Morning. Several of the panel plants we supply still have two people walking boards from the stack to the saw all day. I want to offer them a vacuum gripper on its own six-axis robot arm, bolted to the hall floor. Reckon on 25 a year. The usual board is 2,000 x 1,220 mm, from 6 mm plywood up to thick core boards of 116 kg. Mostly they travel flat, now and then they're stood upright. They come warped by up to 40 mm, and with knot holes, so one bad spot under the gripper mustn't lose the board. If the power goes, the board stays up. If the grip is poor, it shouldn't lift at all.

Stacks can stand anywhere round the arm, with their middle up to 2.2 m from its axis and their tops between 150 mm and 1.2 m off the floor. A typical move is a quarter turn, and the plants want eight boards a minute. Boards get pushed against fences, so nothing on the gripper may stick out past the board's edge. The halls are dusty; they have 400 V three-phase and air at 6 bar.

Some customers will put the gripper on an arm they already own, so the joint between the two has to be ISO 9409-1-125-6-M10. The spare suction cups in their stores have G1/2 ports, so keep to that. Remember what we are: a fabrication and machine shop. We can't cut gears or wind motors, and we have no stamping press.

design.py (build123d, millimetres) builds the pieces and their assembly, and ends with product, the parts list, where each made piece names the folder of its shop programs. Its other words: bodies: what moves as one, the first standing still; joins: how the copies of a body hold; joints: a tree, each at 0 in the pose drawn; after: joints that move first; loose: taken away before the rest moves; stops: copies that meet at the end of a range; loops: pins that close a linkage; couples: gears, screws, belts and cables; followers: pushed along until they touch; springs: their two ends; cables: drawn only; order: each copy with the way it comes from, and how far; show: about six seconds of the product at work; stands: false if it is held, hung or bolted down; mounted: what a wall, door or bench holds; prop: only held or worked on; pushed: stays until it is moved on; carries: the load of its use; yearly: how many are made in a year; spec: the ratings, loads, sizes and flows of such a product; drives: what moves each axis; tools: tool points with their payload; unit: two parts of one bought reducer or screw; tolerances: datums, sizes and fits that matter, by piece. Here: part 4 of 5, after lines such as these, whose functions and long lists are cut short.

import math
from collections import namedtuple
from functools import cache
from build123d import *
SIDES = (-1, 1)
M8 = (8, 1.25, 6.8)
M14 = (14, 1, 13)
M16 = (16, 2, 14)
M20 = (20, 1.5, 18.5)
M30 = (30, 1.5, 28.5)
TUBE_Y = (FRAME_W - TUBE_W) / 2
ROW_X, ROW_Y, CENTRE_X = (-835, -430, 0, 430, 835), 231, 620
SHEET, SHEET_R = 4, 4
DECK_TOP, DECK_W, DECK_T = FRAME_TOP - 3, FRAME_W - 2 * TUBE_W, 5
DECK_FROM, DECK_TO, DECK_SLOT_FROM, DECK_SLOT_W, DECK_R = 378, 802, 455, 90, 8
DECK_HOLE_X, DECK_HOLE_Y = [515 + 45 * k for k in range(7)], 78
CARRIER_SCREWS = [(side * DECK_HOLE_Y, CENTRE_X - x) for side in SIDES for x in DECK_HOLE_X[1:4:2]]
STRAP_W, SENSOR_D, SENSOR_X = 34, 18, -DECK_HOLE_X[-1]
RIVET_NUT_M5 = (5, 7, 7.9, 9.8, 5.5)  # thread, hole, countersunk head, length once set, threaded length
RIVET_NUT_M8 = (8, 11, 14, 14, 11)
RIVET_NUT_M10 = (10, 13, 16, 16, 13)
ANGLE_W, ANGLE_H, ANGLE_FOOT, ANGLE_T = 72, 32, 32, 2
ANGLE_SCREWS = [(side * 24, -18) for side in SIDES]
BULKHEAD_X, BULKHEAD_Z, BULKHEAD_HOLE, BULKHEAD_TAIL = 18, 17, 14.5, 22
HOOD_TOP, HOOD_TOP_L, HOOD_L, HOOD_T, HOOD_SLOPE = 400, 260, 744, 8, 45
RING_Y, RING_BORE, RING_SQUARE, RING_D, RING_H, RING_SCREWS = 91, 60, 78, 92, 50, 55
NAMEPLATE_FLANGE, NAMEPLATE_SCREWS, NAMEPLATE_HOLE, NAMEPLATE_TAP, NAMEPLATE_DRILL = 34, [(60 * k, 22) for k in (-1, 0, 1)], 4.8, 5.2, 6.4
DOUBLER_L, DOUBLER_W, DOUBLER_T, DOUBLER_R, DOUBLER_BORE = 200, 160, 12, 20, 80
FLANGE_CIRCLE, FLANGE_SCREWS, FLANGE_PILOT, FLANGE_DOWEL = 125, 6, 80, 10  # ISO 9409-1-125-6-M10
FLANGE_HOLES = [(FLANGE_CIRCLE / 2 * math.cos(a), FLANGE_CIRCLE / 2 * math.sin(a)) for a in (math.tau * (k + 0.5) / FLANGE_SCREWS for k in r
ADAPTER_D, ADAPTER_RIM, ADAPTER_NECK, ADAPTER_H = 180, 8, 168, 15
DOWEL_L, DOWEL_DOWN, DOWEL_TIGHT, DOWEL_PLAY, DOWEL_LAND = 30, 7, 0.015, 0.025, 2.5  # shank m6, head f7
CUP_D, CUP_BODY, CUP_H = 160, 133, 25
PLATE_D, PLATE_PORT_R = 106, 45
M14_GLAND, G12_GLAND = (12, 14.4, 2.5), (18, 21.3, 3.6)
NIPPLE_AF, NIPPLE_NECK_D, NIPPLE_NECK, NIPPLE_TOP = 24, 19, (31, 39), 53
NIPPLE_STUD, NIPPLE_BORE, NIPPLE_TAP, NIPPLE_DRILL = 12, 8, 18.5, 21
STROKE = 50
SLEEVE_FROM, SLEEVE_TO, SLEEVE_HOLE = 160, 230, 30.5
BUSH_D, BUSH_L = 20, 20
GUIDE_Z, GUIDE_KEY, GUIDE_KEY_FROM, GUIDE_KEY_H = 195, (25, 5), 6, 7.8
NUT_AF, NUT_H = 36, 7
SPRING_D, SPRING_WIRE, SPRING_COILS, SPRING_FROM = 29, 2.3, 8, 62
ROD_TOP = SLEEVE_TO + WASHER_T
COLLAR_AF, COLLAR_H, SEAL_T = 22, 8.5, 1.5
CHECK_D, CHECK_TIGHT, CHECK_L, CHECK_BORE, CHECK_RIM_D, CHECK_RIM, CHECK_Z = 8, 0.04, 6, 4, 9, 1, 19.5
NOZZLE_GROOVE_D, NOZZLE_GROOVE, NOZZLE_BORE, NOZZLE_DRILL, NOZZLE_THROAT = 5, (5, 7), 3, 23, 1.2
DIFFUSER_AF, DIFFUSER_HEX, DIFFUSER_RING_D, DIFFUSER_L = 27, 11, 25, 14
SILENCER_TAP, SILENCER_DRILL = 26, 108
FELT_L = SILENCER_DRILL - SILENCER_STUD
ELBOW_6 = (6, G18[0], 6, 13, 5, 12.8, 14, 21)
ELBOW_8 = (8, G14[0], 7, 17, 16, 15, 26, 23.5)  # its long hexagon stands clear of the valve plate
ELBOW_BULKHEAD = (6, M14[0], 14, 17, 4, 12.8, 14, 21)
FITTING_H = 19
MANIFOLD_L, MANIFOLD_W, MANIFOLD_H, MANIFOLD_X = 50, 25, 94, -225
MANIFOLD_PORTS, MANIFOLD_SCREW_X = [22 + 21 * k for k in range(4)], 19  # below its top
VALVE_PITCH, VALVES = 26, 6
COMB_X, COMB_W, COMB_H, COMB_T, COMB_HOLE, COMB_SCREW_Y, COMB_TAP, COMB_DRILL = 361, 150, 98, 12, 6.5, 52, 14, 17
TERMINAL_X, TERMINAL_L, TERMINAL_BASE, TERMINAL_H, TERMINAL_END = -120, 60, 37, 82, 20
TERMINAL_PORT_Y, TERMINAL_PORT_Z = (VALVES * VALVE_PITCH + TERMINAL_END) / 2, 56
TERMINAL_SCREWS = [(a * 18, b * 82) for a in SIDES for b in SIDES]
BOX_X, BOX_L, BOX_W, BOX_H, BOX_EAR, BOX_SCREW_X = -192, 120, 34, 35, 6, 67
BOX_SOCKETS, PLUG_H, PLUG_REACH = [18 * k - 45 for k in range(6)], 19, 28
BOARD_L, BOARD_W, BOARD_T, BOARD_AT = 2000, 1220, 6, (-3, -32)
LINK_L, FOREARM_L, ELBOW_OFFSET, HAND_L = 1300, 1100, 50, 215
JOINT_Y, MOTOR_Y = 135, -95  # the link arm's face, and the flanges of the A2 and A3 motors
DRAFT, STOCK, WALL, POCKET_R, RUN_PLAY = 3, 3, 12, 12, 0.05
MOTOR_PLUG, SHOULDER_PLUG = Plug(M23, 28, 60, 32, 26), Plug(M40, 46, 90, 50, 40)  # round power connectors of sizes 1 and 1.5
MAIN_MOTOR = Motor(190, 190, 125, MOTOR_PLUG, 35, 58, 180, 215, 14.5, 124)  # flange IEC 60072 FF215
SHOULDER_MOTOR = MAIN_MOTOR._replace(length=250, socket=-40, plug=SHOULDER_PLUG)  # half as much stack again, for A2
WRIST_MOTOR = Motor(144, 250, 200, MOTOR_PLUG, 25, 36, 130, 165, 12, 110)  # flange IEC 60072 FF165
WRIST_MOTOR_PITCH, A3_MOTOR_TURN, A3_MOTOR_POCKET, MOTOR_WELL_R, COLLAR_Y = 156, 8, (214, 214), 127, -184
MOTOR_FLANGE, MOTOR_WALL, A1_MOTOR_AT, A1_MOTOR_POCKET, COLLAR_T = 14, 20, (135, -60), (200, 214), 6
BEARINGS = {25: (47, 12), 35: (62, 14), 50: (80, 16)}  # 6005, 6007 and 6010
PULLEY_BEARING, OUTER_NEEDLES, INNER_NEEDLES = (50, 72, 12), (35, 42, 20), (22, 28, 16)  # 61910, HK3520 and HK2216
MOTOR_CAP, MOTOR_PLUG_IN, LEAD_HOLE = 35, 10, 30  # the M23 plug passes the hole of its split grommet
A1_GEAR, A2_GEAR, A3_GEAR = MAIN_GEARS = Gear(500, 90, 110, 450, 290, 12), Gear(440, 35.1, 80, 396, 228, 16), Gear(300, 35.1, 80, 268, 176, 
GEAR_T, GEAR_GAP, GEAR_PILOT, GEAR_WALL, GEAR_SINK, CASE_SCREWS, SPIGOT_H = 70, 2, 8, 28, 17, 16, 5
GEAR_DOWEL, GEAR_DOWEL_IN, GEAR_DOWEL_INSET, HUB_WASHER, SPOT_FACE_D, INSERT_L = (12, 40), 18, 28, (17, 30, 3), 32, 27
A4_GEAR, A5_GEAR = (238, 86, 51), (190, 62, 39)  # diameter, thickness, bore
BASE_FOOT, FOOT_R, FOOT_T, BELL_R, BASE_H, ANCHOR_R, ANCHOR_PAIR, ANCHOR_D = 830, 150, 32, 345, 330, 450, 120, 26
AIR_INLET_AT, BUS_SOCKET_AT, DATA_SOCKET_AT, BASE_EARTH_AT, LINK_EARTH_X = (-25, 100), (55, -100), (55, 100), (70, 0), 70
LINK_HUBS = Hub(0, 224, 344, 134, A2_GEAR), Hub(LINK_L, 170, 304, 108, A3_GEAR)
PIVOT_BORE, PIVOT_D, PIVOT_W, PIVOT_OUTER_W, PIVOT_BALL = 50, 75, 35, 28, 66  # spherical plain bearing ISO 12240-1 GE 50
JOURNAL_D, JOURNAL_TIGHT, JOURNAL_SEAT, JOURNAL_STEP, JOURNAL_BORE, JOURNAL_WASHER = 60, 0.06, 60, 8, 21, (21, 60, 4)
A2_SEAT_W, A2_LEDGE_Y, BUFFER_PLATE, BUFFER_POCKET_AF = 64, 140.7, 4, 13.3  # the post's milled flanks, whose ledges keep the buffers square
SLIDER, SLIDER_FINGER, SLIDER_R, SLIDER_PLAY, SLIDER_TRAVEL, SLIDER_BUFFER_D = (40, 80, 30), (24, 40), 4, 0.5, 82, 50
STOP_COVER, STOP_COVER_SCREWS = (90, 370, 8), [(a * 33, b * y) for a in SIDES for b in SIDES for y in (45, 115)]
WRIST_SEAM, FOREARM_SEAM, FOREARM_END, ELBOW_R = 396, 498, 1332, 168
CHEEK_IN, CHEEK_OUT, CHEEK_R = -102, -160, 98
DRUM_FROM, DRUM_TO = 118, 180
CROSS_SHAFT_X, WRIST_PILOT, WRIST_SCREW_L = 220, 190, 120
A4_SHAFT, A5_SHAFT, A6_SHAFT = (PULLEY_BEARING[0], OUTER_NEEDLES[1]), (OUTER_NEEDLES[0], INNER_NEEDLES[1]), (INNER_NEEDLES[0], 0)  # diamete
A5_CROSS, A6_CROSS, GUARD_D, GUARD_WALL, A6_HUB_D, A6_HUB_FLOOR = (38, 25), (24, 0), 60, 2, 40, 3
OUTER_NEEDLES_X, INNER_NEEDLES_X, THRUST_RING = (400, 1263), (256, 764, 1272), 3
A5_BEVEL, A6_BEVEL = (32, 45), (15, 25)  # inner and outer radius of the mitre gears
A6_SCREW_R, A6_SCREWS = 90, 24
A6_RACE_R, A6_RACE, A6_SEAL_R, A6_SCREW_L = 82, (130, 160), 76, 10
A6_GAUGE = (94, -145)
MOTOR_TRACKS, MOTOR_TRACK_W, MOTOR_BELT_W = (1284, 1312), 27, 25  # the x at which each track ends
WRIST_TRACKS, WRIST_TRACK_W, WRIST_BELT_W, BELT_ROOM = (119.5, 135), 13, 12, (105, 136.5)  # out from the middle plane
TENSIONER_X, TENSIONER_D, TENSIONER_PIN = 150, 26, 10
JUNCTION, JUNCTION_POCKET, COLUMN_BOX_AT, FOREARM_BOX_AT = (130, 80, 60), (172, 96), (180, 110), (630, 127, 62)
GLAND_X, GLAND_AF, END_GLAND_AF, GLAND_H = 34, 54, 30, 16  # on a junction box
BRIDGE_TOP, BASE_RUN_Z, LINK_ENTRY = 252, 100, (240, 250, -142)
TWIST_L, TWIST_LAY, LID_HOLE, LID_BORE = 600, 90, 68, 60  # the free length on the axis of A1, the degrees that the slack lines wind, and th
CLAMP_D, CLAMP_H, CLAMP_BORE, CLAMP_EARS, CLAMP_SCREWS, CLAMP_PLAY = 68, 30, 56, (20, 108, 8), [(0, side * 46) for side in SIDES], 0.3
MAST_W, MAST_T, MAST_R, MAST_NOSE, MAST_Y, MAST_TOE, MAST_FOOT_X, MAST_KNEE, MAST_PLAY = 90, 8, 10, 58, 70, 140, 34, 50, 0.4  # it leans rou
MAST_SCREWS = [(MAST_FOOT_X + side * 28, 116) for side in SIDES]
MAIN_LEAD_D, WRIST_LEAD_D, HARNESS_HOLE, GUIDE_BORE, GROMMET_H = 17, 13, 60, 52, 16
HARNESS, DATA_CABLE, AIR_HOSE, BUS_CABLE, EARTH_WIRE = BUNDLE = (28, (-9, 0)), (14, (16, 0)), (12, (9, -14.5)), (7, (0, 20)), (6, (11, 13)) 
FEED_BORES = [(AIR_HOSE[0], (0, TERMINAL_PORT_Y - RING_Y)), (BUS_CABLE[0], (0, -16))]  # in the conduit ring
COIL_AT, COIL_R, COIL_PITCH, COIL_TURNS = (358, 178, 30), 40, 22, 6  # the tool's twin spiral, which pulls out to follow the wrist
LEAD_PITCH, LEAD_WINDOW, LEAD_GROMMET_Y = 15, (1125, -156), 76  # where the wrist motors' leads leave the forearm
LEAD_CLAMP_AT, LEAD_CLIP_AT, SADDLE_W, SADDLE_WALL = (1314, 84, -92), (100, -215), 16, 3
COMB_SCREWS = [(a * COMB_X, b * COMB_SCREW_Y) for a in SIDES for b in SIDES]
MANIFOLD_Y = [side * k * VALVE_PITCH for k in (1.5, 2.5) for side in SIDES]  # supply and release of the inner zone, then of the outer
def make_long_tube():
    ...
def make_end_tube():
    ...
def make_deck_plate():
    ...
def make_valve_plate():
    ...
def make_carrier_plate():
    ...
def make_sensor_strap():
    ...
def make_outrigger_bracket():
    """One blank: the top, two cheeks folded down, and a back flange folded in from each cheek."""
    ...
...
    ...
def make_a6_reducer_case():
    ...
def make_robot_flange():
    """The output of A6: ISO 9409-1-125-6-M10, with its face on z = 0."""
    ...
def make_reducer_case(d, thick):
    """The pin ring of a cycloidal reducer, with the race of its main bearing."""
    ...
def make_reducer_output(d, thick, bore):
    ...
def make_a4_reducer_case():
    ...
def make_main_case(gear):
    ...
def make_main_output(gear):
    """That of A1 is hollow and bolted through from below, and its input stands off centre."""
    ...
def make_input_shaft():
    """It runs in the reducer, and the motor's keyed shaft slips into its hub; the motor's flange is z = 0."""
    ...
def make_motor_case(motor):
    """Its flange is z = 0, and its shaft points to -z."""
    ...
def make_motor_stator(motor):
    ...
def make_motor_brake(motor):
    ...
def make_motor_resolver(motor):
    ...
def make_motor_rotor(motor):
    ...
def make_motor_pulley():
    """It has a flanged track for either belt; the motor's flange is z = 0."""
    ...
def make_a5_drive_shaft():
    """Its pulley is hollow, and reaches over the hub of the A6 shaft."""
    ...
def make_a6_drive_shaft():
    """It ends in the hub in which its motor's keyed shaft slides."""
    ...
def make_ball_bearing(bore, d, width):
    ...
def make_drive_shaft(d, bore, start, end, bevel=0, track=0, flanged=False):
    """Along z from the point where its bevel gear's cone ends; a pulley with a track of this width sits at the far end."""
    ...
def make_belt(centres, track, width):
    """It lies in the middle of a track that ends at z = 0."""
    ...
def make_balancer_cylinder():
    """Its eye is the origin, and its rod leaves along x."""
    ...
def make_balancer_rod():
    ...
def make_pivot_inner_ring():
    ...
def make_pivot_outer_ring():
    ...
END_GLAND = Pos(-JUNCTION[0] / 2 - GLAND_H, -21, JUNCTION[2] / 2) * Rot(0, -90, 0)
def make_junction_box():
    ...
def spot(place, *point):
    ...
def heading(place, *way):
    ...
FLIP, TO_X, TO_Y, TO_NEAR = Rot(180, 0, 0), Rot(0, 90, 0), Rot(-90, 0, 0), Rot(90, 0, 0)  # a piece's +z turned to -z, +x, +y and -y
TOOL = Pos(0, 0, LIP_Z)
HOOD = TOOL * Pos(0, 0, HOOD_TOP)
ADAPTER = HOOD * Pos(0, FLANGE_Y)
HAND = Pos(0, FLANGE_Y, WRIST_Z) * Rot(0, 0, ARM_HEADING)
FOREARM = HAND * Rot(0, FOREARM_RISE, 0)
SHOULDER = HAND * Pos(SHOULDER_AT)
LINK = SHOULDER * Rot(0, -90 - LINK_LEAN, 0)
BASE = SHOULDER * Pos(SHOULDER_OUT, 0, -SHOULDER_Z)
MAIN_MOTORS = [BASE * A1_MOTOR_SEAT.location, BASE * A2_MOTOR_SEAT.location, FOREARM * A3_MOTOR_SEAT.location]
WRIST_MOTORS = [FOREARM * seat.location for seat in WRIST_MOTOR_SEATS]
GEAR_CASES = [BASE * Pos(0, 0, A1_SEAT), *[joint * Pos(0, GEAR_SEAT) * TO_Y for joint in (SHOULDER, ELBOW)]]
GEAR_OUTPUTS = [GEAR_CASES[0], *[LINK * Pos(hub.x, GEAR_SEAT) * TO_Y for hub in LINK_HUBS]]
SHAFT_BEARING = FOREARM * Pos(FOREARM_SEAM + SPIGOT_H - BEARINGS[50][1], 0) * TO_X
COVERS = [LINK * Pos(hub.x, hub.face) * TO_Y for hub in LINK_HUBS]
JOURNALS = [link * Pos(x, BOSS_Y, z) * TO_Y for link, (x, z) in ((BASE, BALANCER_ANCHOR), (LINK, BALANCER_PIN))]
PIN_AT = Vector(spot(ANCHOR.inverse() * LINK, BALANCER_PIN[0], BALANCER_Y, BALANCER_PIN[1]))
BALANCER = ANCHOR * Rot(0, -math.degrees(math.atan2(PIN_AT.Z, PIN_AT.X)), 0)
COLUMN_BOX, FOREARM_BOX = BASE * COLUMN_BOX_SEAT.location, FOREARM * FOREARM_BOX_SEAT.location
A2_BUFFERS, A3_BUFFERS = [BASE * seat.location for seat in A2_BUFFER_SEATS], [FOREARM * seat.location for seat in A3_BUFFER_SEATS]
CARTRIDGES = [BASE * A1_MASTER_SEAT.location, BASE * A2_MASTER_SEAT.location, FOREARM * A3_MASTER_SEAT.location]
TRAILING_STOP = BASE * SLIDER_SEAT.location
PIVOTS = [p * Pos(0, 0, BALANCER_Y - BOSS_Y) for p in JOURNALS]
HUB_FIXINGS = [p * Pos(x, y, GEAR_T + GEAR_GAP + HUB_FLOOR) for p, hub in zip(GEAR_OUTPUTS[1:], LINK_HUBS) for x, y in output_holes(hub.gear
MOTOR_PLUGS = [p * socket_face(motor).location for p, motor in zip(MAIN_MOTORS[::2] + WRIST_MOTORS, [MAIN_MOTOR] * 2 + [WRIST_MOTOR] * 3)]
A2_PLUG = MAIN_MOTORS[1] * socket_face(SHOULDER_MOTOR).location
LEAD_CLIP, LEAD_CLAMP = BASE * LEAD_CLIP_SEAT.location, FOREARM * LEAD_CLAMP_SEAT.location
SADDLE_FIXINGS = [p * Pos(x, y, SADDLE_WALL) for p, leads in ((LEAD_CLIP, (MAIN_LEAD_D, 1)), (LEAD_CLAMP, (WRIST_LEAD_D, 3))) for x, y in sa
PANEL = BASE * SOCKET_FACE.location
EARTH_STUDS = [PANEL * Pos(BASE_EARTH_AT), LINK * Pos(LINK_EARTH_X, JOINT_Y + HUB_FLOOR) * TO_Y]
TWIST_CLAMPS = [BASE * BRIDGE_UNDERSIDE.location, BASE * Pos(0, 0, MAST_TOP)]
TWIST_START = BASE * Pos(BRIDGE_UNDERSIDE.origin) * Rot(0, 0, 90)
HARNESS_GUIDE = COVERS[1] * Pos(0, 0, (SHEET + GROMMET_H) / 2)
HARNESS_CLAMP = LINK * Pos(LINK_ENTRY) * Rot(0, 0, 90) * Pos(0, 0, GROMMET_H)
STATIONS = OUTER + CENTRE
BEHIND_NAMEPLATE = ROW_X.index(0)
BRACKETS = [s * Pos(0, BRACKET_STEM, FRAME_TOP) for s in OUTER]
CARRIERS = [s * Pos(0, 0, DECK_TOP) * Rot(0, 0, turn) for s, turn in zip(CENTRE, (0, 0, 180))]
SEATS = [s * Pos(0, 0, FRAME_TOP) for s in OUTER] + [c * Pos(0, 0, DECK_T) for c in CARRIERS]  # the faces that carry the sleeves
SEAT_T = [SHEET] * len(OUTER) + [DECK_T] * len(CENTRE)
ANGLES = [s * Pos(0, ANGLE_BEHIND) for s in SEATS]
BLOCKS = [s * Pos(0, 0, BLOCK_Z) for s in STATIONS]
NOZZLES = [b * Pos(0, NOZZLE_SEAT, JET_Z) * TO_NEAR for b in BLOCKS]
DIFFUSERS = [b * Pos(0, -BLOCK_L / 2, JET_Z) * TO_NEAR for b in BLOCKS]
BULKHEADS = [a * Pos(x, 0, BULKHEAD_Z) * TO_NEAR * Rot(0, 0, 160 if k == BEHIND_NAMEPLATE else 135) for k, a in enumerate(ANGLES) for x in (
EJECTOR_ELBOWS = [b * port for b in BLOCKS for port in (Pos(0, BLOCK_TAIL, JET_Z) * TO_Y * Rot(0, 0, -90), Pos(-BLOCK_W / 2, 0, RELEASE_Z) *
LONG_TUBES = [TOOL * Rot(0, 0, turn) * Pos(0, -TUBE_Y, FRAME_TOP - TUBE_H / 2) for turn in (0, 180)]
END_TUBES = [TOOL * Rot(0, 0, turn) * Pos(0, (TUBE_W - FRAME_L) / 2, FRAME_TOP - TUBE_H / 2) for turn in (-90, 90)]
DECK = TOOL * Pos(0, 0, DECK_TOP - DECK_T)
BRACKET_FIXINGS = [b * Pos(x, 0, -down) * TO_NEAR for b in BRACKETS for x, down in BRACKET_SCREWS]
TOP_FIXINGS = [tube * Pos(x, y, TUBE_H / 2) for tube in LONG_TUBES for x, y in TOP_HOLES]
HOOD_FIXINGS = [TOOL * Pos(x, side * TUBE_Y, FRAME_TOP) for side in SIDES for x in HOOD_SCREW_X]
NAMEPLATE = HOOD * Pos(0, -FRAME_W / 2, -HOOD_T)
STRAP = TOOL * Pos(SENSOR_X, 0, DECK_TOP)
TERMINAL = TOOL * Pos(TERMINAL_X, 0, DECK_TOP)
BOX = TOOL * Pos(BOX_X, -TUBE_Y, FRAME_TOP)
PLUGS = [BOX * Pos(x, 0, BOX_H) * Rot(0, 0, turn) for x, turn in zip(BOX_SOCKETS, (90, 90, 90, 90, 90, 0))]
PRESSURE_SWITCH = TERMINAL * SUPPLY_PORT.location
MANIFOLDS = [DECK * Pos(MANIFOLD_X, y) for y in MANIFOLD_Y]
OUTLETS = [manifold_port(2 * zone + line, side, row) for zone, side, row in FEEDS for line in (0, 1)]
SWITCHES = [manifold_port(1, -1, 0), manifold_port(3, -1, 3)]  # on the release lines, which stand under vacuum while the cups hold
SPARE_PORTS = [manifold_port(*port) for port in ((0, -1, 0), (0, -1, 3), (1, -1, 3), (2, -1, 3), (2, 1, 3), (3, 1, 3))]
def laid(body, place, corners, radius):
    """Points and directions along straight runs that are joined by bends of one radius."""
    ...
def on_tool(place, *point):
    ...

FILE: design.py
def hose(d, through):
    return {"d": d, "finish": "clear", "through": through}


def lead(d, through):
    return {"d": d, "finish": "black rubber", "through": through}


def earth(through):
    return {"d": EARTH_WIRE[0], "finish": "green plastic", "through": through}


def held(body, place, point, way):
    return [body, spot(place, *point), heading(place, *way)]


HOSE_R, LEAD_R = 20, 16
HARNESS_R, MAIN_LEAD_R, WRIST_LEAD_R = 95, 52, 40
ELBOW_MOUTH = (ELBOW_6[7], 0, ELBOW_6[6])
BOW_H, BOW_FEET = HOSE_R + STROKE / 2, {0: [(-32, 84), (-56, 34)], BEHIND_NAMEPLATE: [(-30, 26), (-60, 30)], len(STATIONS) - 1: [(36, -50), (52, -70)]}


def riser(x, y):
    """Where the hose for the bulkhead mouth at x, y comes up through the deck."""
    sx, sy = math.copysign(1, x), math.copysign(1, y)
    if abs(y) < DECK_SLOT_W / 2:
        return x - sx * 22, y
    if abs(x) > DECK_TO:
        return sx * (ROW_X[-1] - BULKHEAD_X), sy * (30 if abs(x) > ROW_X[-1] else 56)
    if abs(x) > DECK_FROM:
        return sx * (DECK_SLOT_FROM + (28 if abs(x) > ROW_X[-2] else 10)), sy * 35
    return (-58, sy * 24) if x > 0 else (-74, sy * 36)


def branch_hose(outlet, bulkhead):
    start, end, before = on_tool(outlet, 0, 0, FITTING_H), on_tool(bulkhead, 0, 0, -BULKHEAD_TAIL), on_tool(bulkhead, 0, 0, -BULKHEAD_TAIL - 18)
    x, y = riser(*end[:2])
    turn_off = (math.copysign(max(abs(x) - 200, COMB_X + HOSE_R), x) if abs(x) > COMB_X else start[0] + HOSE_R, *start[1:])
    in_line = abs(x - end[0]) < 1 or abs(y - end[1]) < 1
    return hose(6, laid("gripper", TOOL, [start, turn_off, (x, y, start[2]), (x, y, end[2]), *([] if in_line else [before]), end], HOSE_R))


def loop_hose(k):
    """From a bulkhead elbow to the ejector, with a bow that the stem's stroke uses up."""
    (station, line), bulkhead = divmod(k, 2), BULKHEADS[k]
    through = [held("gripper", bulkhead, ELBOW_MOUTH, (1, 0, 0))]
    if station == BEHIND_NAMEPLATE:
        through.append(held("gripper", bulkhead, (ELBOW_MOUTH[0] + 21, 3, ELBOW_MOUTH[2] + 22), (0, 0, 1)))
    foot = BOW_FEET.get(station, BOW_FEET[0])[line]
    x, y, z = spot(STATIONS[station].inverse() * EJECTOR_ELBOWS[k], *ELBOW_MOUTH)
    return hose(6, through + laid(f"stem {station + 1}", STATIONS[station], [(*foot, z + BOW_H - HOSE_R), (*foot, z + BOW_H), (x, y, z + BOW_H), (x, y, z)], HOSE_R))


def tool_lines():
    port_x, port_z, ends = TERMINAL_X - TERMINAL_L / 2 - 10, DECK_TOP - DECK_T + ELBOW_8[6], TERMINAL_X + TERMINAL_L / 2 + 10
    high, low = DECK_TOP + TERMINAL_PORT_Z, DECK_TOP - DECK_T - MANIFOLD_PORTS[-1]
    plugs = [on_tool(p, PLUG_REACH, 0, PLUG_H) for p in PLUGS]
    lines = [branch_hose(*pair) for pair in zip(OUTLETS, BULKHEADS)] + [loop_hose(k) for k in range(len(BULKHEADS))]
    lines += [hose(8, laid("gripper", TOOL, [(port_x, y, port_z), (MANIFOLD_X + ELBOW_8[7], y, port_z)], HOSE_R)) for y in MANIFOLD_Y]
    for bulkhead in BULKHEADS[-2:]:  # the middle cup
        x, y, z = on_tool(bulkhead, 0, 0, -BULKHEAD_TAIL)
        port_y, wide = math.copysign(VALVE_PITCH / 2, y), math.copysign(26, y)
        lines.append(hose(6, laid("gripper", TOOL, [(port_x, port_y, port_z), (port_x - 22, port_y, port_z), (port_x - 22, port_y, low), (0, wide, low), (x + 24, y, low), (x + 24, y, z), (x, y, z)], HOSE_R)))
    x, y, z = on_tool(PRESSURE_SWITCH, 0, 0, SWITCH_L)
    lines.append(lead(5, laid("gripper", TOOL, [(x, y, z), (plugs[0][0], y, z), plugs[0]], LEAD_R)))
    for switch, plug, lane in zip(SWITCHES, plugs[1:], (4, 6)):
        x, y, z = on_tool(switch, 0, 0, SWITCH_L)
        lines.append(lead(5, laid("gripper", TOOL, [(x, y, z), (x - 22, y, z), (x - 22, lane, z), (plug[0], lane, z), (plug[0], lane, plug[2]), plug], LEAD_R)))
    x, _, z = on_tool(STRAP, 0, 0, SHEET + SENSOR_OVER)
    plug = plugs[3]
    lines.append(lead(5, laid("gripper", TOOL, [(x, 0, z), (x, 0, z + 18), (x - 28, -28, z + 18), (x - 28, -28, low), (-CENTRE_X, -28, low), (-COMB_X - HOSE_R, 0, low), (plug[0], 0, low), (plug[0], 0, plug[2]), plug], LEAD_R)))
    lines.append(lead(5, laid("gripper", TOOL, [plugs[5], (ends + 22, -TUBE_Y, high), (ends + 22, -TERMINAL_PORT_Y, high), (ends, -TERMINAL_PORT_Y, high)], LEAD_R)))

    def through_ring(k):
        return [on_tool(HOOD * RING_SEAT, *FEED_BORES[k][1], z) for z in (-62, RING_H + 5)]

    def up_the_forearm(side):
        """Between ring and junction box the line hangs free, and only its shape is tied to hand and forearm"""
        coil, rise = FOREARM * Pos(COIL_AT), COIL_PITCH / 4
        turns = [held("forearm", coil * Rot(90 * k, 0, 0), (rise * (k - side), COIL_R, 0), (COIL_PITCH, 0, math.tau * COIL_R)) for k in range(4 * COIL_TURNS + 1)]
        return [held("hand", HAND, (370 - 8 * side, 0, -235), (0, 1, 0)), *turns, held("forearm", FOREARM_BOX * END_GLAND, (0, -6 * side, 0), (0, 0, -1))]

    plug, over = plugs[4], DECK_TOP + TERMINAL_H + 26
    lines.append(hose(AIR_HOSE[0], laid("gripper", TOOL, [(ends, TERMINAL_PORT_Y, high), *through_ring(0)], 40) + up_the_forearm(1)))
    lines.append(lead(BUS_CABLE[0], laid("gripper", TOOL, [plug, (plug[0], -60, plug[2]), (plug[0], 0, over), (plug[0], 70, over), (0, 72, over), (100, RING_Y - 16, high), *through_ring(1)], 24) + up_the_forearm(-1)))
    return lines


def beside(spine, across, line):
    """The path of one line of the bundle; across is the bundle's x at the spine's start, and is carried along without twist."""
    path, across, before = [], Vector(across), Vector(spine[0][2]).normalized()
    for body, at, way in spine:
        way = Vector(way).normalized()
        across, before = across - (before + way) * (across.dot(way) / (1 + before.dot(way))), way
        path.append([body, spot(Plane(at, x_dir=across, z_dir=way).location, *line[1]), tuple(way)])
    return path


def up_the_axis(line):
    """Between the clamps each line winds part way round the others and back: the slack that A1 takes up at the ends of its range.
    Nothing holds it there, and only its shape is tied to base and column"""
    (x, y), path = line[1], []
    for share, body in ((0.25, "base"), (0.5, "column"), (0.75, "column")):
        turn, rate = TWIST_LAY * math.sin(math.pi * share) ** 2, math.radians(TWIST_LAY) * math.pi * math.sin(math.tau * share) / TWIST_L
        path.append(held(body, TWIST_START * Rot(0, 0, turn), (x, y, share * TWIST_L), (-y * rate, x * rate, 1)))
    return path


def harness_lines():
    top, out, box = COLUMN_TOP, LINK_HUBS[1].face + GROMMET_H, JUNCTION[2] + GLAND_H
    (cx, cy), (bx, by, bz), (ex, ey, ez) = COLUMN_BOX_AT, FOREARM_BOX_AT, LINK_ENTRY
    bow, lane = MAST_TOP + CLAMP_H + HARNESS_R + 5, JOINT_Y + 72
    to_the_axis = laid("base", BASE, [(HARNESS_R, 0, BASE_RUN_Z), (0, 0, BASE_RUN_Z), tuple(BRIDGE_UNDERSIDE.origin)], HARNESS_R)
    to_the_box = laid("column", BASE, [(0, 0, MAST_TOP), (0, 0, bow), (cx + GLAND_X, cy, bow), (cx + GLAND_X, cy, top + box)], HARNESS_R)
    out_x, mouth, line_up = cx - GLAND_X, *(spot(BASE.inverse() * LINK, ex, ey, ez - z) for z in (140, 440))
    round_a2 = laid("column", BASE, [(out_x, cy, top + box), (out_x, cy, top + box + 42), (out_x, ey, top + box + 42 + ey - cy), line_up, mouth], HARNESS_R)[:-1]  # it stands free, and pulls out as A2 leans
    round_a2 += laid("link arm", LINK, [(ex, ey, ez - 40), (ex, ey, ez + 30)], HARNESS_R)
    up_the_link = laid("link arm", LINK, [(ex, ey, ez + 40), (ex, ey, 0), (LINK_L - 200, lane, 0), (LINK_L, lane, 0), (LINK_L, out - 4, 0)], HARNESS_R)
    up_the_link += laid("forearm", FOREARM, [(FOREARM_L, out, ELBOW_OFFSET), (FOREARM_L, out + HARNESS_R, ELBOW_OFFSET), (bx + GLAND_X, out + HARNESS_R, bz), (bx + GLAND_X, by + box, bz)], HARNESS_R)
    far, inward = heading(BASE, 0, 1, 0), (0, 0, -1)

    def from_panel(at, line):
        return [held("base", PANEL, (*at, -WALL), inward), *beside(to_the_axis, far, line), *up_the_axis(line), *beside(to_the_box, far, line)]

    feeds = ((lead, (0, 0), HARNESS), (lead, DATA_SOCKET_AT, DATA_CABLE), (lead, BUS_SOCKET_AT, BUS_CABLE), (hose, AIR_INLET_AT, AIR_HOSE))
    lines = [kind(line[0], path) for kind, at, line in feeds for path in (from_panel(at, line), beside(round_a2 + up_the_link, far, line))]
    lines.append(earth(laid("base", PANEL, [(17, 0, 0), (17, 0, -60), (*BASE_EARTH_AT, -60), (*BASE_EARTH_AT, -22)], HOSE_R)))
    lines.append(earth([*beside(round_a2, far, EARTH_WIRE), held("link arm", LINK, (ex - 60, ey, -50), (-1, 0, 0)), held("link arm", EARTH_STUDS[1], (0, 0, 24), inward)]))
    return lines


def motor_leads():
    top, floor, (cx, cy), (bx, by, bz), (wx, wz) = COLUMN_TOP, BASE_H + 60, COLUMN_BOX_AT, FOREARM_BOX_AT, LEAD_WINDOW
    a1, a3, *wrist = (spot(link.inverse() * plug, 0, 0, MOTOR_PLUG.length) for link, plug in zip((BASE, *[FOREARM] * 4), MOTOR_PLUGS))
    a2 = spot(BASE.inverse() * A2_PLUG, 0, 0, SHOULDER_PLUG.length)
    gland, clip = spot(COLUMN_BOX_SEAT.location * END_GLAND, 0, 0, 0), spot(LEAD_CLIP_SEAT.location, 0, 0, SADDLE_WALL + MAIN_LEAD_D / 2)
    rear, behind = gland[0] + MAIN_LEAD_R + 2, a2[0] + MAIN_LEAD_R + 20
    routes = [("column", BASE, [(cx, cy, top), (cx, cy, floor), (*a1[:2], floor), a1]),
              ("column", BASE, [gland, (rear, *gland[1:]), (rear, *clip[1:]), (0, *clip[1:]), (behind, *a2[1:]), a2]),
              ("forearm", FOREARM, [(bx, by, bz + 14), (bx, 0, bz + 14), (bx + 200, -15, bz + 14), (FOREARM_L, -15, bz + 50), (a3[0], -15, a3[2]), a3])]
    leads = [lead(MAIN_LEAD_D, laid(*route, MAIN_LEAD_R)) for route in routes]
    for k, plug in zip((-1, 0, 1), sorted(wrist, key=lambda p: p[2])):  # side by side: under the shafts, out of the fin, and flat under the cam's way
        step, (x, y, z) = k * LEAD_PITCH, spot(LEAD_CLAMP_SEAT.location, 0, -k * LEAD_PITCH, SADDLE_WALL + WRIST_LEAD_D / 2)
        inside = [(bx + step, by, bz - 8), (bx + step, 58, bz - 8), (bx + 110 + step, 58, step - 50), (bx + 280, 12, step - 90), (wx - 80, 12, wz + step), (wx, 12, wz + step)]
        bow = LEAD_GROMMET_Y + WRIST_LEAD_R
        outside = [(wx, bow, wz + step), (x - 50, y + 4, z), (x - 14, y, z), (x + 65 - step, y, z), (plug[0] - 62 - step, *plug[1:]), plug]
        leads.append(lead(WRIST_LEAD_D, laid("forearm", FOREARM, inside + outside, WRIST_LEAD_R)))
    return leads


if __name__ == "__main__":
    m5_short_screw, m5_screw, m5_long_screw = (make_button_screw(5, length, 9.5, 3) for length in (10, 12, 16))
    m8_screw, m10_screw, flange_screw = make_button_screw(8, 25, 14, 5), make_button_screw(10, 30, 17.5, 6), make_cap_screw(10, 50, 16, 8)
    m5_insert, m8_insert, m10_insert = (make_rivet_nut(*size) for size in (RIVET_NUT_M5, RIVET_NUT_M8, RIVET_NUT_M10))
    long_tube, end_tube, deck_plate, carrier = make_long_tube(), make_end_tube(), make_deck_plate(), make_carrier_plate()
    bracket, angle, distributor, comb = make_outrigger_bracket(), make_bulkhead_bracket(), make_distributor(), make_hose_comb()
    cup, cup_plate, cup_adapter, screen = make_cup(), make_cup_plate(), make_cup_adapter(), make_inlet_screen()
    rod, seat, spring, sleeve, bush = make_hollow_rod(), make_spring_seat(), make_spring(), make_guide_sleeve(), make_bush()
    washer, collar, copper_ring = make_damping_washer(), make_stop_collar(), make_ring(14.2, 20, SEAL_T)

    block, nozzle, diffuser, silencer, felt = make_ejector_block(), make_nozzle(), make_diffuser(), make_silencer(), make_ring(13, M20[2], FELT_L)
    sleeve_nut, bulkhead_nut, sensor_nut = make_nut(M30[0], NUT_AF, NUT_H), make_nut(M14[0], 19, 5), make_nut(SENSOR_D, 24, 4)
    guide_key, gauge_plug, port_plug = make_guide_key(), make_set_screw(6), make_port_plug()
    stud_seal, cup_seal, nozzle_seal = make_o_ring(M14_GLAND[0], 1.5), make_o_ring(G12_GLAND[0], 2), make_o_ring(NOZZLE_GROOVE_D, 1.2)
    elbow, inlet_elbow, bulkhead_elbow, fitting = make_elbow(*ELBOW_6), make_elbow(*ELBOW_8), make_elbow(*ELBOW_BULKHEAD, BULKHEAD_TAIL), make_straight_fitting()
    valve, switch, plug = make_solenoid_valve(), make_vacuum_switch(), make_angled_plug()
    m4_screw, m5_flush_screw, flange_washer = make_button_screw(4, 8, 7.6, 2.5), make_countersunk_screw(16), make_ring(10.5, 20, 2)
    motor_parts = (make_motor_case, make_motor_stator, make_motor_rotor, make_motor_brake, make_motor_resolver)
    main_case, main_stator, main_rotor, main_brake, main_resolver = (make(MAIN_MOTOR) for make in motor_parts)
    shoulder_case, shoulder_stator, shoulder_rotor, shoulder_brake, shoulder_resolver = (make(SHOULDER_MOTOR) for make in motor_parts)
    wrist_case, wrist_stator, wrist_rotor, wrist_brake, wrist_resolver = (make(WRIST_MOTOR) for make in motor_parts)
    motor_belt, motor_pulley = make_belt(WRIST_MOTOR_PITCH, MOTOR_TRACK_W, MOTOR_BELT_W), make_motor_pulley()
    wrist_belt, tensioner = make_belt(CROSS_SHAFT_X, WRIST_TRACK_W, WRIST_BELT_W), make_ring(TENSIONER_PIN, TENSIONER_D, WRIST_TRACK_W)
    cross_shaft = make_drive_shaft(*A6_CROSS, A6_BEVEL[0], WRIST_TRACKS[1], A6_BEVEL[1], WRIST_TRACK_W, True)
    bearings = {bore: make_ball_bearing(bore, *size) for bore, size in BEARINGS.items()}
    outer_needles, inner_needles, pivot_inner, pivot_outer = make_ring(*OUTER_NEEDLES), make_ring(*INNER_NEEDLES), make_pivot_inner_ring(), make_pivot_outer_ring()
    gauge, buffer, junction_box, earth_stud = make_mastering_gauge(), make_stop_buffer(), make_junction_box(), make_earth_stud()
    harness_grommet, small_grommet = make_grommet(HARNESS_HOLE, [(GUIDE_BORE, (0, 0))]), make_grommet(LEAD_HOLE, [(MAIN_LEAD_D, (0, 0))], 0.5)
    gear_screw, hub_screw, journal_screw = make_cap_screw(16, 80, 24, 14), make_cap_screw(16, 55, 24, 14), make_cap_screw(20, 140, 30, 17)
    motor_screw, small_motor_screw, wrist_screw = make_cap_screw(12, 30, 18, 10), make_cap_screw(10, 30, 16, 8), make_cap_screw(10, WRIST_SCREW_L, 16, 8)
    input_shaft, journal, journal_washer, hub_washer = make_input_shaft(), make_balancer_journal(), make_ring(*JOURNAL_WASHER), make_ring(*HUB_WASHER)
    gear_dowel, thread_insert, slider_buffer = make_diamond_pin(*GEAR_DOWEL, 0, GEAR_DOWEL_IN), make_ring(M16[0], M20[0], INSERT_L), make_ring(17, SLIDER_BUFFER_D, SLIDER[2])
    check_valve, cartridge, motor_plug, forearm_plug, round_socket = make_check_valve(), make_mastering_cartridge(), make_motor_plug(MOTOR_PLUG), make_forearm_plug(), make_bus_socket()
    buffer_plate, buffer_pad, m8_nut = make_buffer_plate(), make_buffer_pad(), make_nut(M8[0], 13, 6.8)
    twist_clamp, twist_insert = make_twist_clamp(), make_twist_clamp_insert()

    assembly = Compound(children=[
        *[p * long_tube for p in LONG_TUBES],  # Long tube
        *[p * end_tube for p in END_TUBES],  # End tube
        *[DECK * Rot(0, 0, turn) * deck_plate for turn in (180, 0)],  # Deck plate
        DECK * make_valve_plate(),  # Valve plate-1
        *[p * m8_insert for p in BRACKET_FIXINGS],  # Bracket rivet nut
        *[p * m10_insert for p in HOOD_FIXINGS],  # Hood rivet nut
        *[p * m5_insert for p in TOP_FIXINGS],  # Top rivet nut
        *[p * bracket for p in BRACKETS],  # Outrigger bracket
        *[p * Pos(0, 0, SHEET) * m8_screw for p in BRACKET_FIXINGS],  # Bracket screw
        *[p * carrier for p in CARRIERS],  # Carrier plate
        *[p * Pos(x, y, DECK_T) * m5_short_screw for p in CARRIERS for x, y in CARRIER_SCREWS],  # Carrier screw
        *[p * angle for p in ANGLES],  # Bulkhead bracket
        *[p * Pos(x, y, ANGLE_T) * m5_screw for p in ANGLES for x, y in ANGLE_SCREWS],  # Bulkhead screw with thread lock
        *[p * bulkhead_elbow for p in BULKHEADS],  # Bulkhead elbow
        *[p * Pos(0, 0, -ANGLE_T) * FLIP * bulkhead_nut for p in BULKHEADS],  # Bulkhead nut
        HOOD * make_hood(),  # Hood-1
        ADAPTER * Pos(0, 0, -HOOD_T - DOUBLER_T) * make_doubler(),  # Doubler-1
        *[p * Pos(0, 0, HOOD_T) * m10_screw for p in HOOD_FIXINGS],  # Hood screw
        NAMEPLATE * make_nameplate(),  # Nameplate-1
        *[NAMEPLATE * Pos(x, y, -SHEET) * FLIP * m4_screw for x, y in NAMEPLATE_SCREWS],  # Nameplate screw with thread lock
        HOOD * RING_SEAT * make_conduit_ring(),  # Conduit ring-1
        *[HOOD * RING_SEAT * Pos(x, y, -HOOD_T) * FLIP * m5_long_screw for x, y in RING_HOLES],  # Ring screw
        HOOD * RING_SEAT * Pos(0, 0, (GROMMET_H - HOOD_T) / 2) * make_grommet(RING_BORE, FEED_BORES),  # Feed grommet-1
        ADAPTER * make_flange_adapter(),  # Flange adapter-1
        ADAPTER * Pos(FLANGE_CIRCLE / 2, 0, -DOWEL_DOWN) * make_diamond_pin(FLANGE_DOWEL, DOWEL_L, DOWEL_DOWN, DOWEL_DOWN + ADAPTER_H),  # Flange dowel-1
        *[ADAPTER * Pos(x, y, -HOOD_T - DOUBLER_T) * FLIP * flange_washer for x, y in FLANGE_HOLES],  # Flange washer
        *[ADAPTER * Pos(x, y, -HOOD_T - DOUBLER_T - 2) * FLIP * flange_screw for x, y in FLANGE_HOLES],  # Flange screw
        *[p * sleeve for p in STATIONS],  # Guide sleeve
        *[p * Pos(0, 0, z) * bush for p in STATIONS for z in (SLEEVE_FROM, SLEEVE_TO - BUSH_L)],  # Bush
        *[p * Pos(0, 0, z) * sleeve_nut for p, plate in zip(SEATS, SEAT_T) for z in (-plate - NUT_H, 0)],  # Sleeve nut
        *[p * Pos(0, GUIDE_KEY_FROM, GUIDE_Z) * TO_Y * Rot(0, 0, 90) * guide_key for p in STATIONS],  # Guide key
        *[p * Pos(0, 0, SPRING_FROM) * spring for p in STATIONS],  # Spring
        *[p * rod for p in STATIONS],  # Hollow rod
        *[p * Pos(0, 0, z) * stud_seal for p in STATIONS for z in (NIPPLE_TOP - M14_GLAND[2] / 2, ROD_TOP + M14_GLAND[2] / 2)],  # Rod O-ring
        *[p * seat for p in STATIONS],  # Spring seat
        *[p * cup_adapter for p in STATIONS],  # Cup adapter
        *[p * Pos(0, 0, CUP_H - G12_GLAND[2] / 2) * cup_seal for p in STATIONS],  # Cup O-ring
        *[p * Pos(0, 0, CUP_H - NIPPLE_STUD) * screen for p in STATIONS],  # Inlet screen
        *[p * cup_plate for p in STATIONS],  # Cup plate
        *[p * cup for p in STATIONS],  # Suction cup
        *[p * Pos(0, -PLATE_PORT_R, CUP_H - 0.5) * gauge_plug for p in STATIONS],  # Gauge port plug
        *[p * Pos(0, 0, SLEEVE_TO) * washer for p in STATIONS],  # Damping washer
        *[p * Pos(0, 0, ROD_TOP) * collar for p in STATIONS],  # Stop collar
        *[p * Pos(0, 0, -SEAL_T) * copper_ring for p in BLOCKS],  # Sealing ring
        *[p * block for p in BLOCKS],  # Ejector block
        *[p * Pos(0, 0, CHECK_Z) * check_valve for p in BLOCKS],  # Check valve
        *[p * nozzle for p in NOZZLES],  # Nozzle
        *[p * Pos(0, 0, sum(NOZZLE_GROOVE) / 2) * nozzle_seal for p in NOZZLES],  # Nozzle O-ring
        *[p * diffuser for p in DIFFUSERS],  # Diffuser
        *[p * Pos(0, 0, -M14_GLAND[2] / 2) * stud_seal for p in DIFFUSERS],  # Diffuser O-ring
        *[p * Pos(0, 0, DIFFUSER_L) * silencer for p in DIFFUSERS],  # Silencer
        *[p * Pos(0, 0, DIFFUSER_L + SILENCER_DRILL - FELT_L) * felt for p in DIFFUSERS],  # Silencer felt
        *[p * elbow for p in EJECTOR_ELBOWS],  # Ejector elbow
        *[p * distributor for p in MANIFOLDS],  # Distributor
        *[p * Pos(side * MANIFOLD_SCREW_X, 0, DECK_T) * m5_screw for p in MANIFOLDS for side in SIDES],  # Distributor screw
        *[p * inlet_elbow for p in MANIFOLDS],  # Inlet elbow
        *[p * fitting for p in OUTLETS],  # Outlet fitting
        *[p * port_plug for p in SPARE_PORTS],  # Port plug
        *[p * switch for p in SWITCHES],  # Vacuum switch
        *[DECK * Pos(side * COMB_X, 0) * Plane.YZ.location * comb for side in SIDES],  # Hose comb
        *[DECK * Pos(x, y, DECK_T) * m5_flush_screw for x, y in COMB_SCREWS],  # Comb screw
        TERMINAL * make_valve_terminal(),  # Valve terminal-1
        *[TERMINAL * Pos(0, (k - (VALVES - 1) / 2) * VALVE_PITCH, TERMINAL_BASE) * valve for k in range(VALVES)],  # Solenoid valve
        *[TERMINAL * Pos(x, y, -DECK_T) * FLIP * m5_screw for x, y in TERMINAL_SCREWS],  # Terminal screw
        PRESSURE_SWITCH * switch,  # Pressure switch-1
        BOX * make_fieldbus_box(),  # Fieldbus box-1
        *[BOX * Pos(side * BOX_SCREW_X, 0, BOX_EAR) * m5_long_screw for side in SIDES],  # Box screw
        *[p * plug for p in PLUGS],  # Cable plug
        STRAP * make_sensor_strap(),  # Sensor strap-1
        *[STRAP * Pos(0, side * DECK_HOLE_Y, SHEET) * m5_short_screw for side in SIDES],  # Strap screw
        STRAP * Pos(0, 0, SHEET) * make_stack_sensor(),  # Stack sensor-1
        *[STRAP * Pos(0, 0, side * SHEET) * sensor_nut for side in SIDES],  # Sensor nut
        TOOL * Pos(BOARD_AT) * make_board(),  # Plywood sheet-1
        BASE * make_robot_base(),  # Robot base-1
        PANEL * make_main_socket(),  # Main socket-1
        *[PANEL * Pos(x, y, BOX_EAR) * m5_long_screw for x, y in SOCKET_SCREWS],  # Panel screw
        PANEL * Pos(BUS_SOCKET_AT) * round_socket,  # Bus socket-1
        PANEL * Pos(DATA_SOCKET_AT) * round_socket,  # Data socket-1
        PANEL * Pos(AIR_INLET_AT) * make_air_inlet(),  # Air inlet-1
        *[p * earth_stud for p in EARTH_STUDS],  # Earth stud
        EARTH_STUDS[0] * Pos(0, 0, -WALL) * FLIP * m8_nut,  # Earth nut-1
        TRAILING_STOP * Pos(0, 0, -SLIDER_DEPTH) * make_stop_slider(),  # Stop slider-1
        *[TRAILING_STOP * Pos(x, y, -SLIDER_DEPTH) * slider_buffer for x, y in SLIDER_BUFFERS],  # Slider buffer
        TRAILING_STOP * make_stop_cover(),  # Stop cover-1
        *[TRAILING_STOP * Pos(x, y, STOP_COVER[2]) * m8_screw for x, y in STOP_COVER_SCREWS],  # Stop cover screw
        GEAR_CASES[0] * make_main_case(A1_GEAR),  # A1 reducer case-1
        GEAR_CASES[1] * make_main_case(A2_GEAR),  # A2 reducer case-1
        GEAR_CASES[2] * make_main_case(A3_GEAR),  # A3 reducer case-1
        *[p * Pos(x, y, GEAR_T - GEAR_SINK) * gear_screw for p, gear in zip(GEAR_CASES, MAIN_GEARS) for x, y in case_holes(gear)],  # Case screw
        *[GEAR_CASES[2] * Pos(x, y, -INSERT_L - 0.5) * thread_insert for x, y in case_holes(A3_GEAR)],  # Thread insert
        GEAR_OUTPUTS[0] * make_main_output(A1_GEAR),  # A1 reducer output-1
        GEAR_OUTPUTS[1] * make_main_output(A2_GEAR),  # A2 reducer output-1
        GEAR_OUTPUTS[2] * make_main_output(A3_GEAR),  # A3 reducer output-1
        *[p * Pos(*dowel_at(gear), GEAR_T + GEAR_GAP - GEAR_DOWEL_IN) * gear_dowel for p, gear in zip(GEAR_OUTPUTS, MAIN_GEARS)],  # Reducer dowel
        MAIN_MOTORS[0] * input_shaft,  # A1 input shaft-1
        MAIN_MOTORS[1] * input_shaft,  # A2 input shaft-1
        MAIN_MOTORS[2] * input_shaft,  # A3 input shaft-1
        BASE * make_rotating_column(),  # Rotating column-1
        *[GEAR_OUTPUTS[0] * Pos(x, y, GEAR_GAP + GEAR_SINK) * FLIP * gear_screw for x, y in output_holes(A1_GEAR)],  # Column screw
        SHOULDER * Pos(0, COLLAR_Y) * TO_NEAR * make_motor_collar(),  # Motor collar-1
        LINK * make_link_arm(),  # Link arm-1
        *[p * hub_washer for p in HUB_FIXINGS],  # Hub washer
        *[p * Pos(0, 0, HUB_WASHER[2]) * hub_screw for p in HUB_FIXINGS],  # Hub screw
        COVERS[0] * make_shoulder_cover(),  # Shoulder cover-1
        COVERS[1] * make_elbow_cover(),  # Elbow cover-1
        *[p * Pos(x, y, SHEET) * m5_short_screw for p, hub in zip(COVERS, LINK_HUBS) for x, y in cover_screws(hub)],  # Cover screw
        BALANCER * make_balancer_cylinder(),  # Balancer cylinder-1
        BALANCER * Pos(PIN_AT.length, 0) * make_balancer_rod(),  # Balancer rod-1
        *[p * journal for p in JOURNALS],  # Balancer journal
        *[p * pivot_inner for p in PIVOTS],  # Balancer bearing inner ring
        *[p * pivot_outer for p in PIVOTS],  # Balancer bearing outer ring
        *[p * Pos(0, 0, PIVOT_W / 2) * journal_washer for p in PIVOTS],  # Journal washer
        *[p * Pos(0, 0, PIVOT_W / 2 + JOURNAL_WASHER[2]) * journal_screw for p in PIVOTS],  # Journal screw
        FOREARM * make_forearm(),  # Forearm-1
        *[FOREARM * p.location * forearm_plug for p in PLUG_SEATS],  # Forearm plug
        *[p * cartridge for p in CARTRIDGES],  # Mastering cartridge
        *[p * buffer for p in A3_BUFFERS],  # Stop buffer
        *[p * buffer_plate for p in A2_BUFFERS],  # Buffer plate
        *[p * Pos(0, 0, BUFFER_PLATE) * buffer_pad for p in A2_BUFFERS],  # Buffer pad
        A2_BUFFERS[0] * Pos(0, 0, BUFFER_PLATE) * m8_nut,  # Post nut-1
        A2_BUFFERS[1] * Pos(0, 0, BUFFER_PLATE) * make_cap_screw(8, 80, 13, 6),  # Post screw-1
        *[p * junction_box for p in (COLUMN_BOX, FOREARM_BOX)],  # Junction box
        *[p * Pos(x, y, BOX_EAR) * m5_long_screw for p in (COLUMN_BOX, FOREARM_BOX) for x, y in JUNCTION_SCREWS],  # Junction screw
        BASE * make_harness_mast(),  # Harness mast-1
        *[BASE * Pos(x, y, MAST_FOOT + MAST_T) * m8_screw for x, y in MAST_SCREWS],  # Mast screw
        *[p * twist_clamp for p in TWIST_CLAMPS],  # Twist clamp
        *[TWIST_START * Pos(0, 0, z) * twist_insert for z in (-CLAMP_H, TWIST_L)],  # Twist clamp insert
        *[p * Pos(x, y, CLAMP_EARS[2]) * m5_long_screw for p in TWIST_CLAMPS for x, y in CLAMP_SCREWS],  # Harness screw
        BASE * Pos(0, 0, COLUMN_TOP + 10) * make_grommet(LID_HOLE, [(LID_BORE, (0, 0))]),  # Column grommet-1
        HARNESS_GUIDE * harness_grommet,  # Harness grommet-1
        HARNESS_CLAMP * make_grommet(HARNESS_HOLE, BUNDLE),  # Harness clamp-1
        *[p * Pos(MOTOR_LEAD[0]) * small_grommet for p in MAIN_MOTORS[::2]],  # Small grommet
        FOREARM * far_plane(LEAD_GROMMET_Y, *LEAD_WINDOW).location * make_grommet(HARNESS_HOLE, [(WRIST_LEAD_D, (0, k * LEAD_PITCH)) for k in (-1, 0, 1)]),  # Lead grommet-1
        LEAD_CLIP * make_saddle(MAIN_LEAD_D, 1),  # Lead clip-1
        LEAD_CLAMP * make_saddle(WRIST_LEAD_D, 3),  # Lead clamp-1
        *[p * m5_screw for p in SADDLE_FIXINGS],  # Saddle screw
        *[p * motor_plug for p in MOTOR_PLUGS],  # Motor plug
        A2_PLUG * make_motor_plug(SHOULDER_PLUG),  # Shoulder motor plug-1
        *[p * Pos(x, y, MOTOR_FLANGE) * motor_screw for p in MAIN_MOTORS for x, y in motor_holes(MAIN_MOTOR)],  # Motor screw
        *[p * Pos(x, y, MOTOR_FLANGE) * small_motor_screw for p in WRIST_MOTORS for x, y in motor_holes(WRIST_MOTOR)],  # Wrist motor screw
        *[p * main_case for p in MAIN_MOTORS[::2]],  # Main motor case
        *[p * main_stator for p in MAIN_MOTORS[::2]],  # Main motor stator
        *[p * main_rotor for p in MAIN_MOTORS[::2]],  # Main motor rotor
        *[p * main_brake for p in MAIN_MOTORS[::2]],  # Main motor brake
        *[p * main_resolver for p in MAIN_MOTORS[::2]],  # Main motor resolver
        *[p * Pos(0, 0, z) * bearings[MAIN_MOTOR.shaft] for p in MAIN_MOTORS[::2] for z in (3, MAIN_MOTOR.length - 14)],  # Main motor bearing
        MAIN_MOTORS[1] * shoulder_case,  # Shoulder motor case-1
        MAIN_MOTORS[1] * shoulder_stator,  # Shoulder motor stator-1
        MAIN_MOTORS[1] * shoulder_rotor,  # Shoulder motor rotor-1
        MAIN_MOTORS[1] * shoulder_brake,  # Shoulder motor brake-1
        MAIN_MOTORS[1] * shoulder_resolver,  # Shoulder motor resolver-1
        *[MAIN_MOTORS[1] * Pos(0, 0, z) * bearings[SHOULDER_MOTOR.shaft] for z in (3, SHOULDER_MOTOR.length - 14)],  # Shoulder motor bearing
        *[p * wrist_case for p in WRIST_MOTORS],  # Wrist motor case

        *[p * wrist_stator for p in WRIST_MOTORS],  # Wrist motor stator
        *[p * wrist_rotor for p in WRIST_MOTORS],  # Wrist motor rotor
        *[p * wrist_brake for p in WRIST_MOTORS],  # Wrist motor brake
        *[p * wrist_resolver for p in WRIST_MOTORS],  # Wrist motor resolver
        *[p * Pos(0, 0, z) * bearings[WRIST_MOTOR.shaft] for p in WRIST_MOTORS for z in (3, WRIST_MOTOR.length - 14)],  # Wrist motor bearing
        SHAFT_BEARING * bearings[50],  # Drive shaft bearing-1
        FOREARM * Pos(PULLEY_BEARING_X, 0) * TO_X * make_ball_bearing(*PULLEY_BEARING),  # Pulley bearing-1
        *[FOREARM * Pos(x, 0) * TO_X * outer_needles for x in OUTER_NEEDLES_X],  # A5 needle bearing
        *[FOREARM * Pos(x, 0) * TO_X * inner_needles for x in INNER_NEEDLES_X],  # A6 needle bearing
        FOREARM * make_shaft_guard(),  # Shaft guard-1
        *[p * motor_pulley for p in WRIST_MOTORS[:2]],  # Motor pulley
        *[FOREARM * Pos(x, 0) * TO_X * Rot(0, 0, turn) * motor_belt for x, turn in zip(MOTOR_TRACKS, (0, 180))],  # Motor belt
        FOREARM * TO_X * make_drive_shaft(*A4_SHAFT, WRIST_SEAM, MOTOR_TRACKS[0], 0, MOTOR_TRACK_W),  # A4 drive shaft-1
        FOREARM * Pos(CROSS_SHAFT_X, 0) * TO_X * make_a5_drive_shaft(),  # A5 drive shaft-1
        FOREARM * Pos(CROSS_SHAFT_X, 0) * TO_X * make_a6_drive_shaft(),  # A6 drive shaft-1
        FOREARM * make_wrist_collar(),  # Wrist collar-1
        FOREARM * Pos(WRIST_SEAM + A4_GEAR[1], 0) * TO_X * FLIP * make_a4_reducer_case(),  # A4 reducer case-1
        FOREARM * Pos(WRIST_SEAM + A4_GEAR[1], 0) * TO_X * FLIP * make_reducer_output(*A4_GEAR),  # A4 reducer output-1
        *[FOREARM * WRIST_SEAT.location * Pos(x, y, FOREARM_SEAM - WRIST_SEAM) * wrist_screw for x, y in WRIST_SCREWS],  # Wrist screw
        FOREARM * make_wrist_housing(),  # Wrist housing-1
        FOREARM * Pos(GAUGE_X, 12 - A4_GEAR[0] / 2) * TO_NEAR * gauge,  # Mastering gauge-1
        FOREARM * Pos(CHEEK_GAUGE_X, CHEEK_OUT + 18) * TO_NEAR * Rot(0, 0, 90) * gauge,  # Mastering gauge-2
        HAND * Pos(0, *A6_GAUGE) * TO_Y * gauge,  # Mastering gauge-3
        FOREARM * Pos(0, CHEEK_OUT + 12) * TO_NEAR * make_wrist_cap(),  # Wrist cap-1
        FOREARM * Pos(0, CHEEK_OUT + 12) * TO_NEAR * make_ring(2 * CHEEK_GROOVE[0], 2 * CHEEK_GROOVE[1], 2),  # A5 clamp ring-1
        FOREARM * Pos(0, CHEEK_OUT + 10) * TO_NEAR * make_screw_ring(sum(CHEEK_GROOVE) / 2, CHEEK_SCREWS, 15),  # A5 screw ring-1
        FOREARM * Pos(CROSS_SHAFT_X, 0) * TO_NEAR * make_drive_shaft(*A5_CROSS, A5_BEVEL[0], WRIST_TRACKS[0], A5_BEVEL[1], WRIST_TRACK_W, True),  # A5 cross shaft-1
        FOREARM * TO_NEAR * make_drive_shaft(*A5_CROSS, 30, WRIST_TRACKS[0], 0, WRIST_TRACK_W, True),  # A5 input shaft-1
        *[FOREARM * Pos(x, 0) * TO_NEAR * cross_shaft for x in (CROSS_SHAFT_X, 0)],  # A6 cross shaft
        *[FOREARM * Pos(0, -y) * TO_NEAR * wrist_belt for y in WRIST_TRACKS],  # Wrist belt
        *[FOREARM * far_plane(-y, *TENSIONER_XZ).location * tensioner for y in WRIST_TRACKS],  # Tension roller
        FOREARM * Pos(0, CHEEK_IN + 2 + A5_GEAR[1]) * TO_NEAR * make_reducer_output(*A5_GEAR),  # A5 reducer output-1
        HAND * Pos(0, CHEEK_IN + 2 + A5_GEAR[1]) * TO_NEAR * make_reducer_case(*A5_GEAR[:2]),  # A5 reducer case-1
        HAND * Pos(0, CHEEK_IN + 2 + A5_GEAR[1]) * TO_Y * make_ring(A5_CROSS[0] + 2 * RUN_PLAY, 158, 6),  # A5 reducer cover-1
        HAND * make_hand_housing(),  # Hand housing-1
        HAND * FLIP * make_drive_shaft(25, 0, A6_BEVEL[0], HAND_L - 40 - 2 * RUN_PLAY, A6_BEVEL[1]),  # A6 input shaft-1
        *[HAND * Pos(0, 0, z - DRUM_FROM) * bearings[25] for z in (0, 14)],  # A6 input bearing
        HAND * make_a6_reducer_case(),  # A6 reducer case-1
        HAND * Pos(0, 0, -DRUM_TO) * FLIP * make_screw_ring(A6_SCREW_R, A6_SCREWS, 11, A6_SCREW_L),  # A6 screw ring-1
        ADAPTER * Pos(0, 0, ADAPTER_H) * make_robot_flange(),  # Robot flange-1
    ])


# ---- The product

def copies(name, count, first=1):
    return [f"{name}-{k}" for k in range(first, first + count)]


def pair(name, n):
    """The two copies that belong to station n."""
    return copies(name, 2, 2 * n - 1)


def numbered(n, *names):
    return [f"{name}-{n}" for name in names]


def thread(male, size, start, end, x=0, y=0):
    return {"male": male, "d": size[0], "pitch": size[1], "from": [x, y, start], "to": [x, y, end]}


def made(names, material, finish, *threads):
    return {name: {"folder": name.lower().replace(" ", "_"), "material": material, "finish": finish, **({"threads": list(threads)} if threads else {})} for name in names.split(", ")}


def unit(name, material, finish, grams, *threads):
    return {"bought": name, "material": material, "finish": finish, "grams": grams, **({"threads": list(threads)} if threads else {})}


def parts_of(bought, material, finish, *names, threads=()):
    return {name: {"bought": bought, "material": material, "finish": finish, **({"threads": threads} if threads else {})} for name in names}


def put(names, way=None, travel=40):
    return {"put": [names] if isinstance(names, str) else names, **({"from": list(way), "travel": travel} if way else {})}


def each_way(name, places, way, travel):
    """One step for all copies that come from the same side."""
    steps = {}
    for k, place in enumerate(places, 1):
        steps.setdefault(tuple(round(v) for v in heading(place, *way)), []).append(f"{name}-{k}")
    return [put(names, side, travel) for side, names in steps.items()]


WHITE, BLUE, DARK_GREY = "white paint", "#1470a8 paint", "#404042 paint"
WRIST = "in-line wrist, 210 kg, with three cycloidal reducers, bevel gears, carbon-cord belts 8MGT-640-12 for 40 N m, drive shafts on needle bearings and captive screws"
GAS_BALANCER = "hydropneumatic balancer cylinder, bore 90, stroke 285, pulling up to 32 kN, with two nitrogen accumulators and sealed PTFE-lined spherical bearings GE 50"
FLANGE_CLAMP = "split flanged cable clamp for a 60 mm hole, PA6, drawn shut by two screws onto a slit NBR insert for lines of 28, 14, 12 and 7 mm"
PLATE_BUFFER = "stop buffer 60 x 36 x 30, NBR on a steel plate, with a sunk hole for M8"
VALVE_TERMINAL = "valve terminal, 3 supply valves open at rest and 3 release valves shut at rest, all 2/2, 1000 l/min, 24 V DC 1 W each, with suppressor diodes"
ABOVE, BELOW = (0, 0, 1), (0, 0, -1)
NUMBERS = range(1, len(STATIONS) + 1)
AXES = {"A1": (200, 85, "Main", 1), "A2": (267, 85, "Shoulder", 1), "A3": (240, 85, "Main", 2),
        "A4": (150, 100, "Wrist", 1), "A5": (150, 110, "Wrist", 2), "A6": (100, 180, "Wrist", 3)}  # ratio, degrees a second, motor
MOTOR_TORQUE = {"Main": (32, 70, 70), "Shoulder": (48, 90, 70), "Wrist": (12, 26, 30)}  # N m rated, at peak and of the brake
MOTOR_WINDING = {"Main": "3000 rpm at A1 and 3600 rpm at A3", "Shoulder": "4000 rpm", "Wrist": "4000 rpm"}  # without load, on 400 V
REDUCER_LIMIT = {"A1": 12000, "A2": 22000, "A3": 9300, "A4": 4000, "A5": 3000, "A6": 2000}  # N m in starting and stopping, to which the current is limited
STAGES = {"A4": 1, "A5": 3, "A6": 3}  # belts and bevel gears ahead of the reducer
REDUCER_EFFICIENCY, STAGE_EFFICIENCY = 0.85, 0.97
GEARED_WITH = {"A5": "A4", "A6": "A5"}  # the shaft of A6 passes A4 as well as A5
ARM_KG, ARM_RATING, TOOL_KG, BOARD_KG = 1111, 210, 94, 9  # the tool's mass is an estimate
SHEET_KG = ARM_RATING - TOOL_KG


def reducer(n):
    gear = MAIN_GEARS[n - 1]
    name = f"cycloidal reducer {gear.d}, ratio {AXES[f'A{n}'][0]}, {REDUCER_LIMIT[f'A{n}']} N m peak, with main bearing, seals and input shaft"
    threads = [thread(False, M16, GEAR_T + GEAR_GAP, GEAR_T - GEAR_WALL, *p) for p in output_holes(gear) if gear != A1_GEAR]
    return parts_of(name, "steel", "steel", f"A{n} reducer case", f"A{n} input shaft") | parts_of(name, "steel", "steel", f"A{n} reducer output", threads=threads)
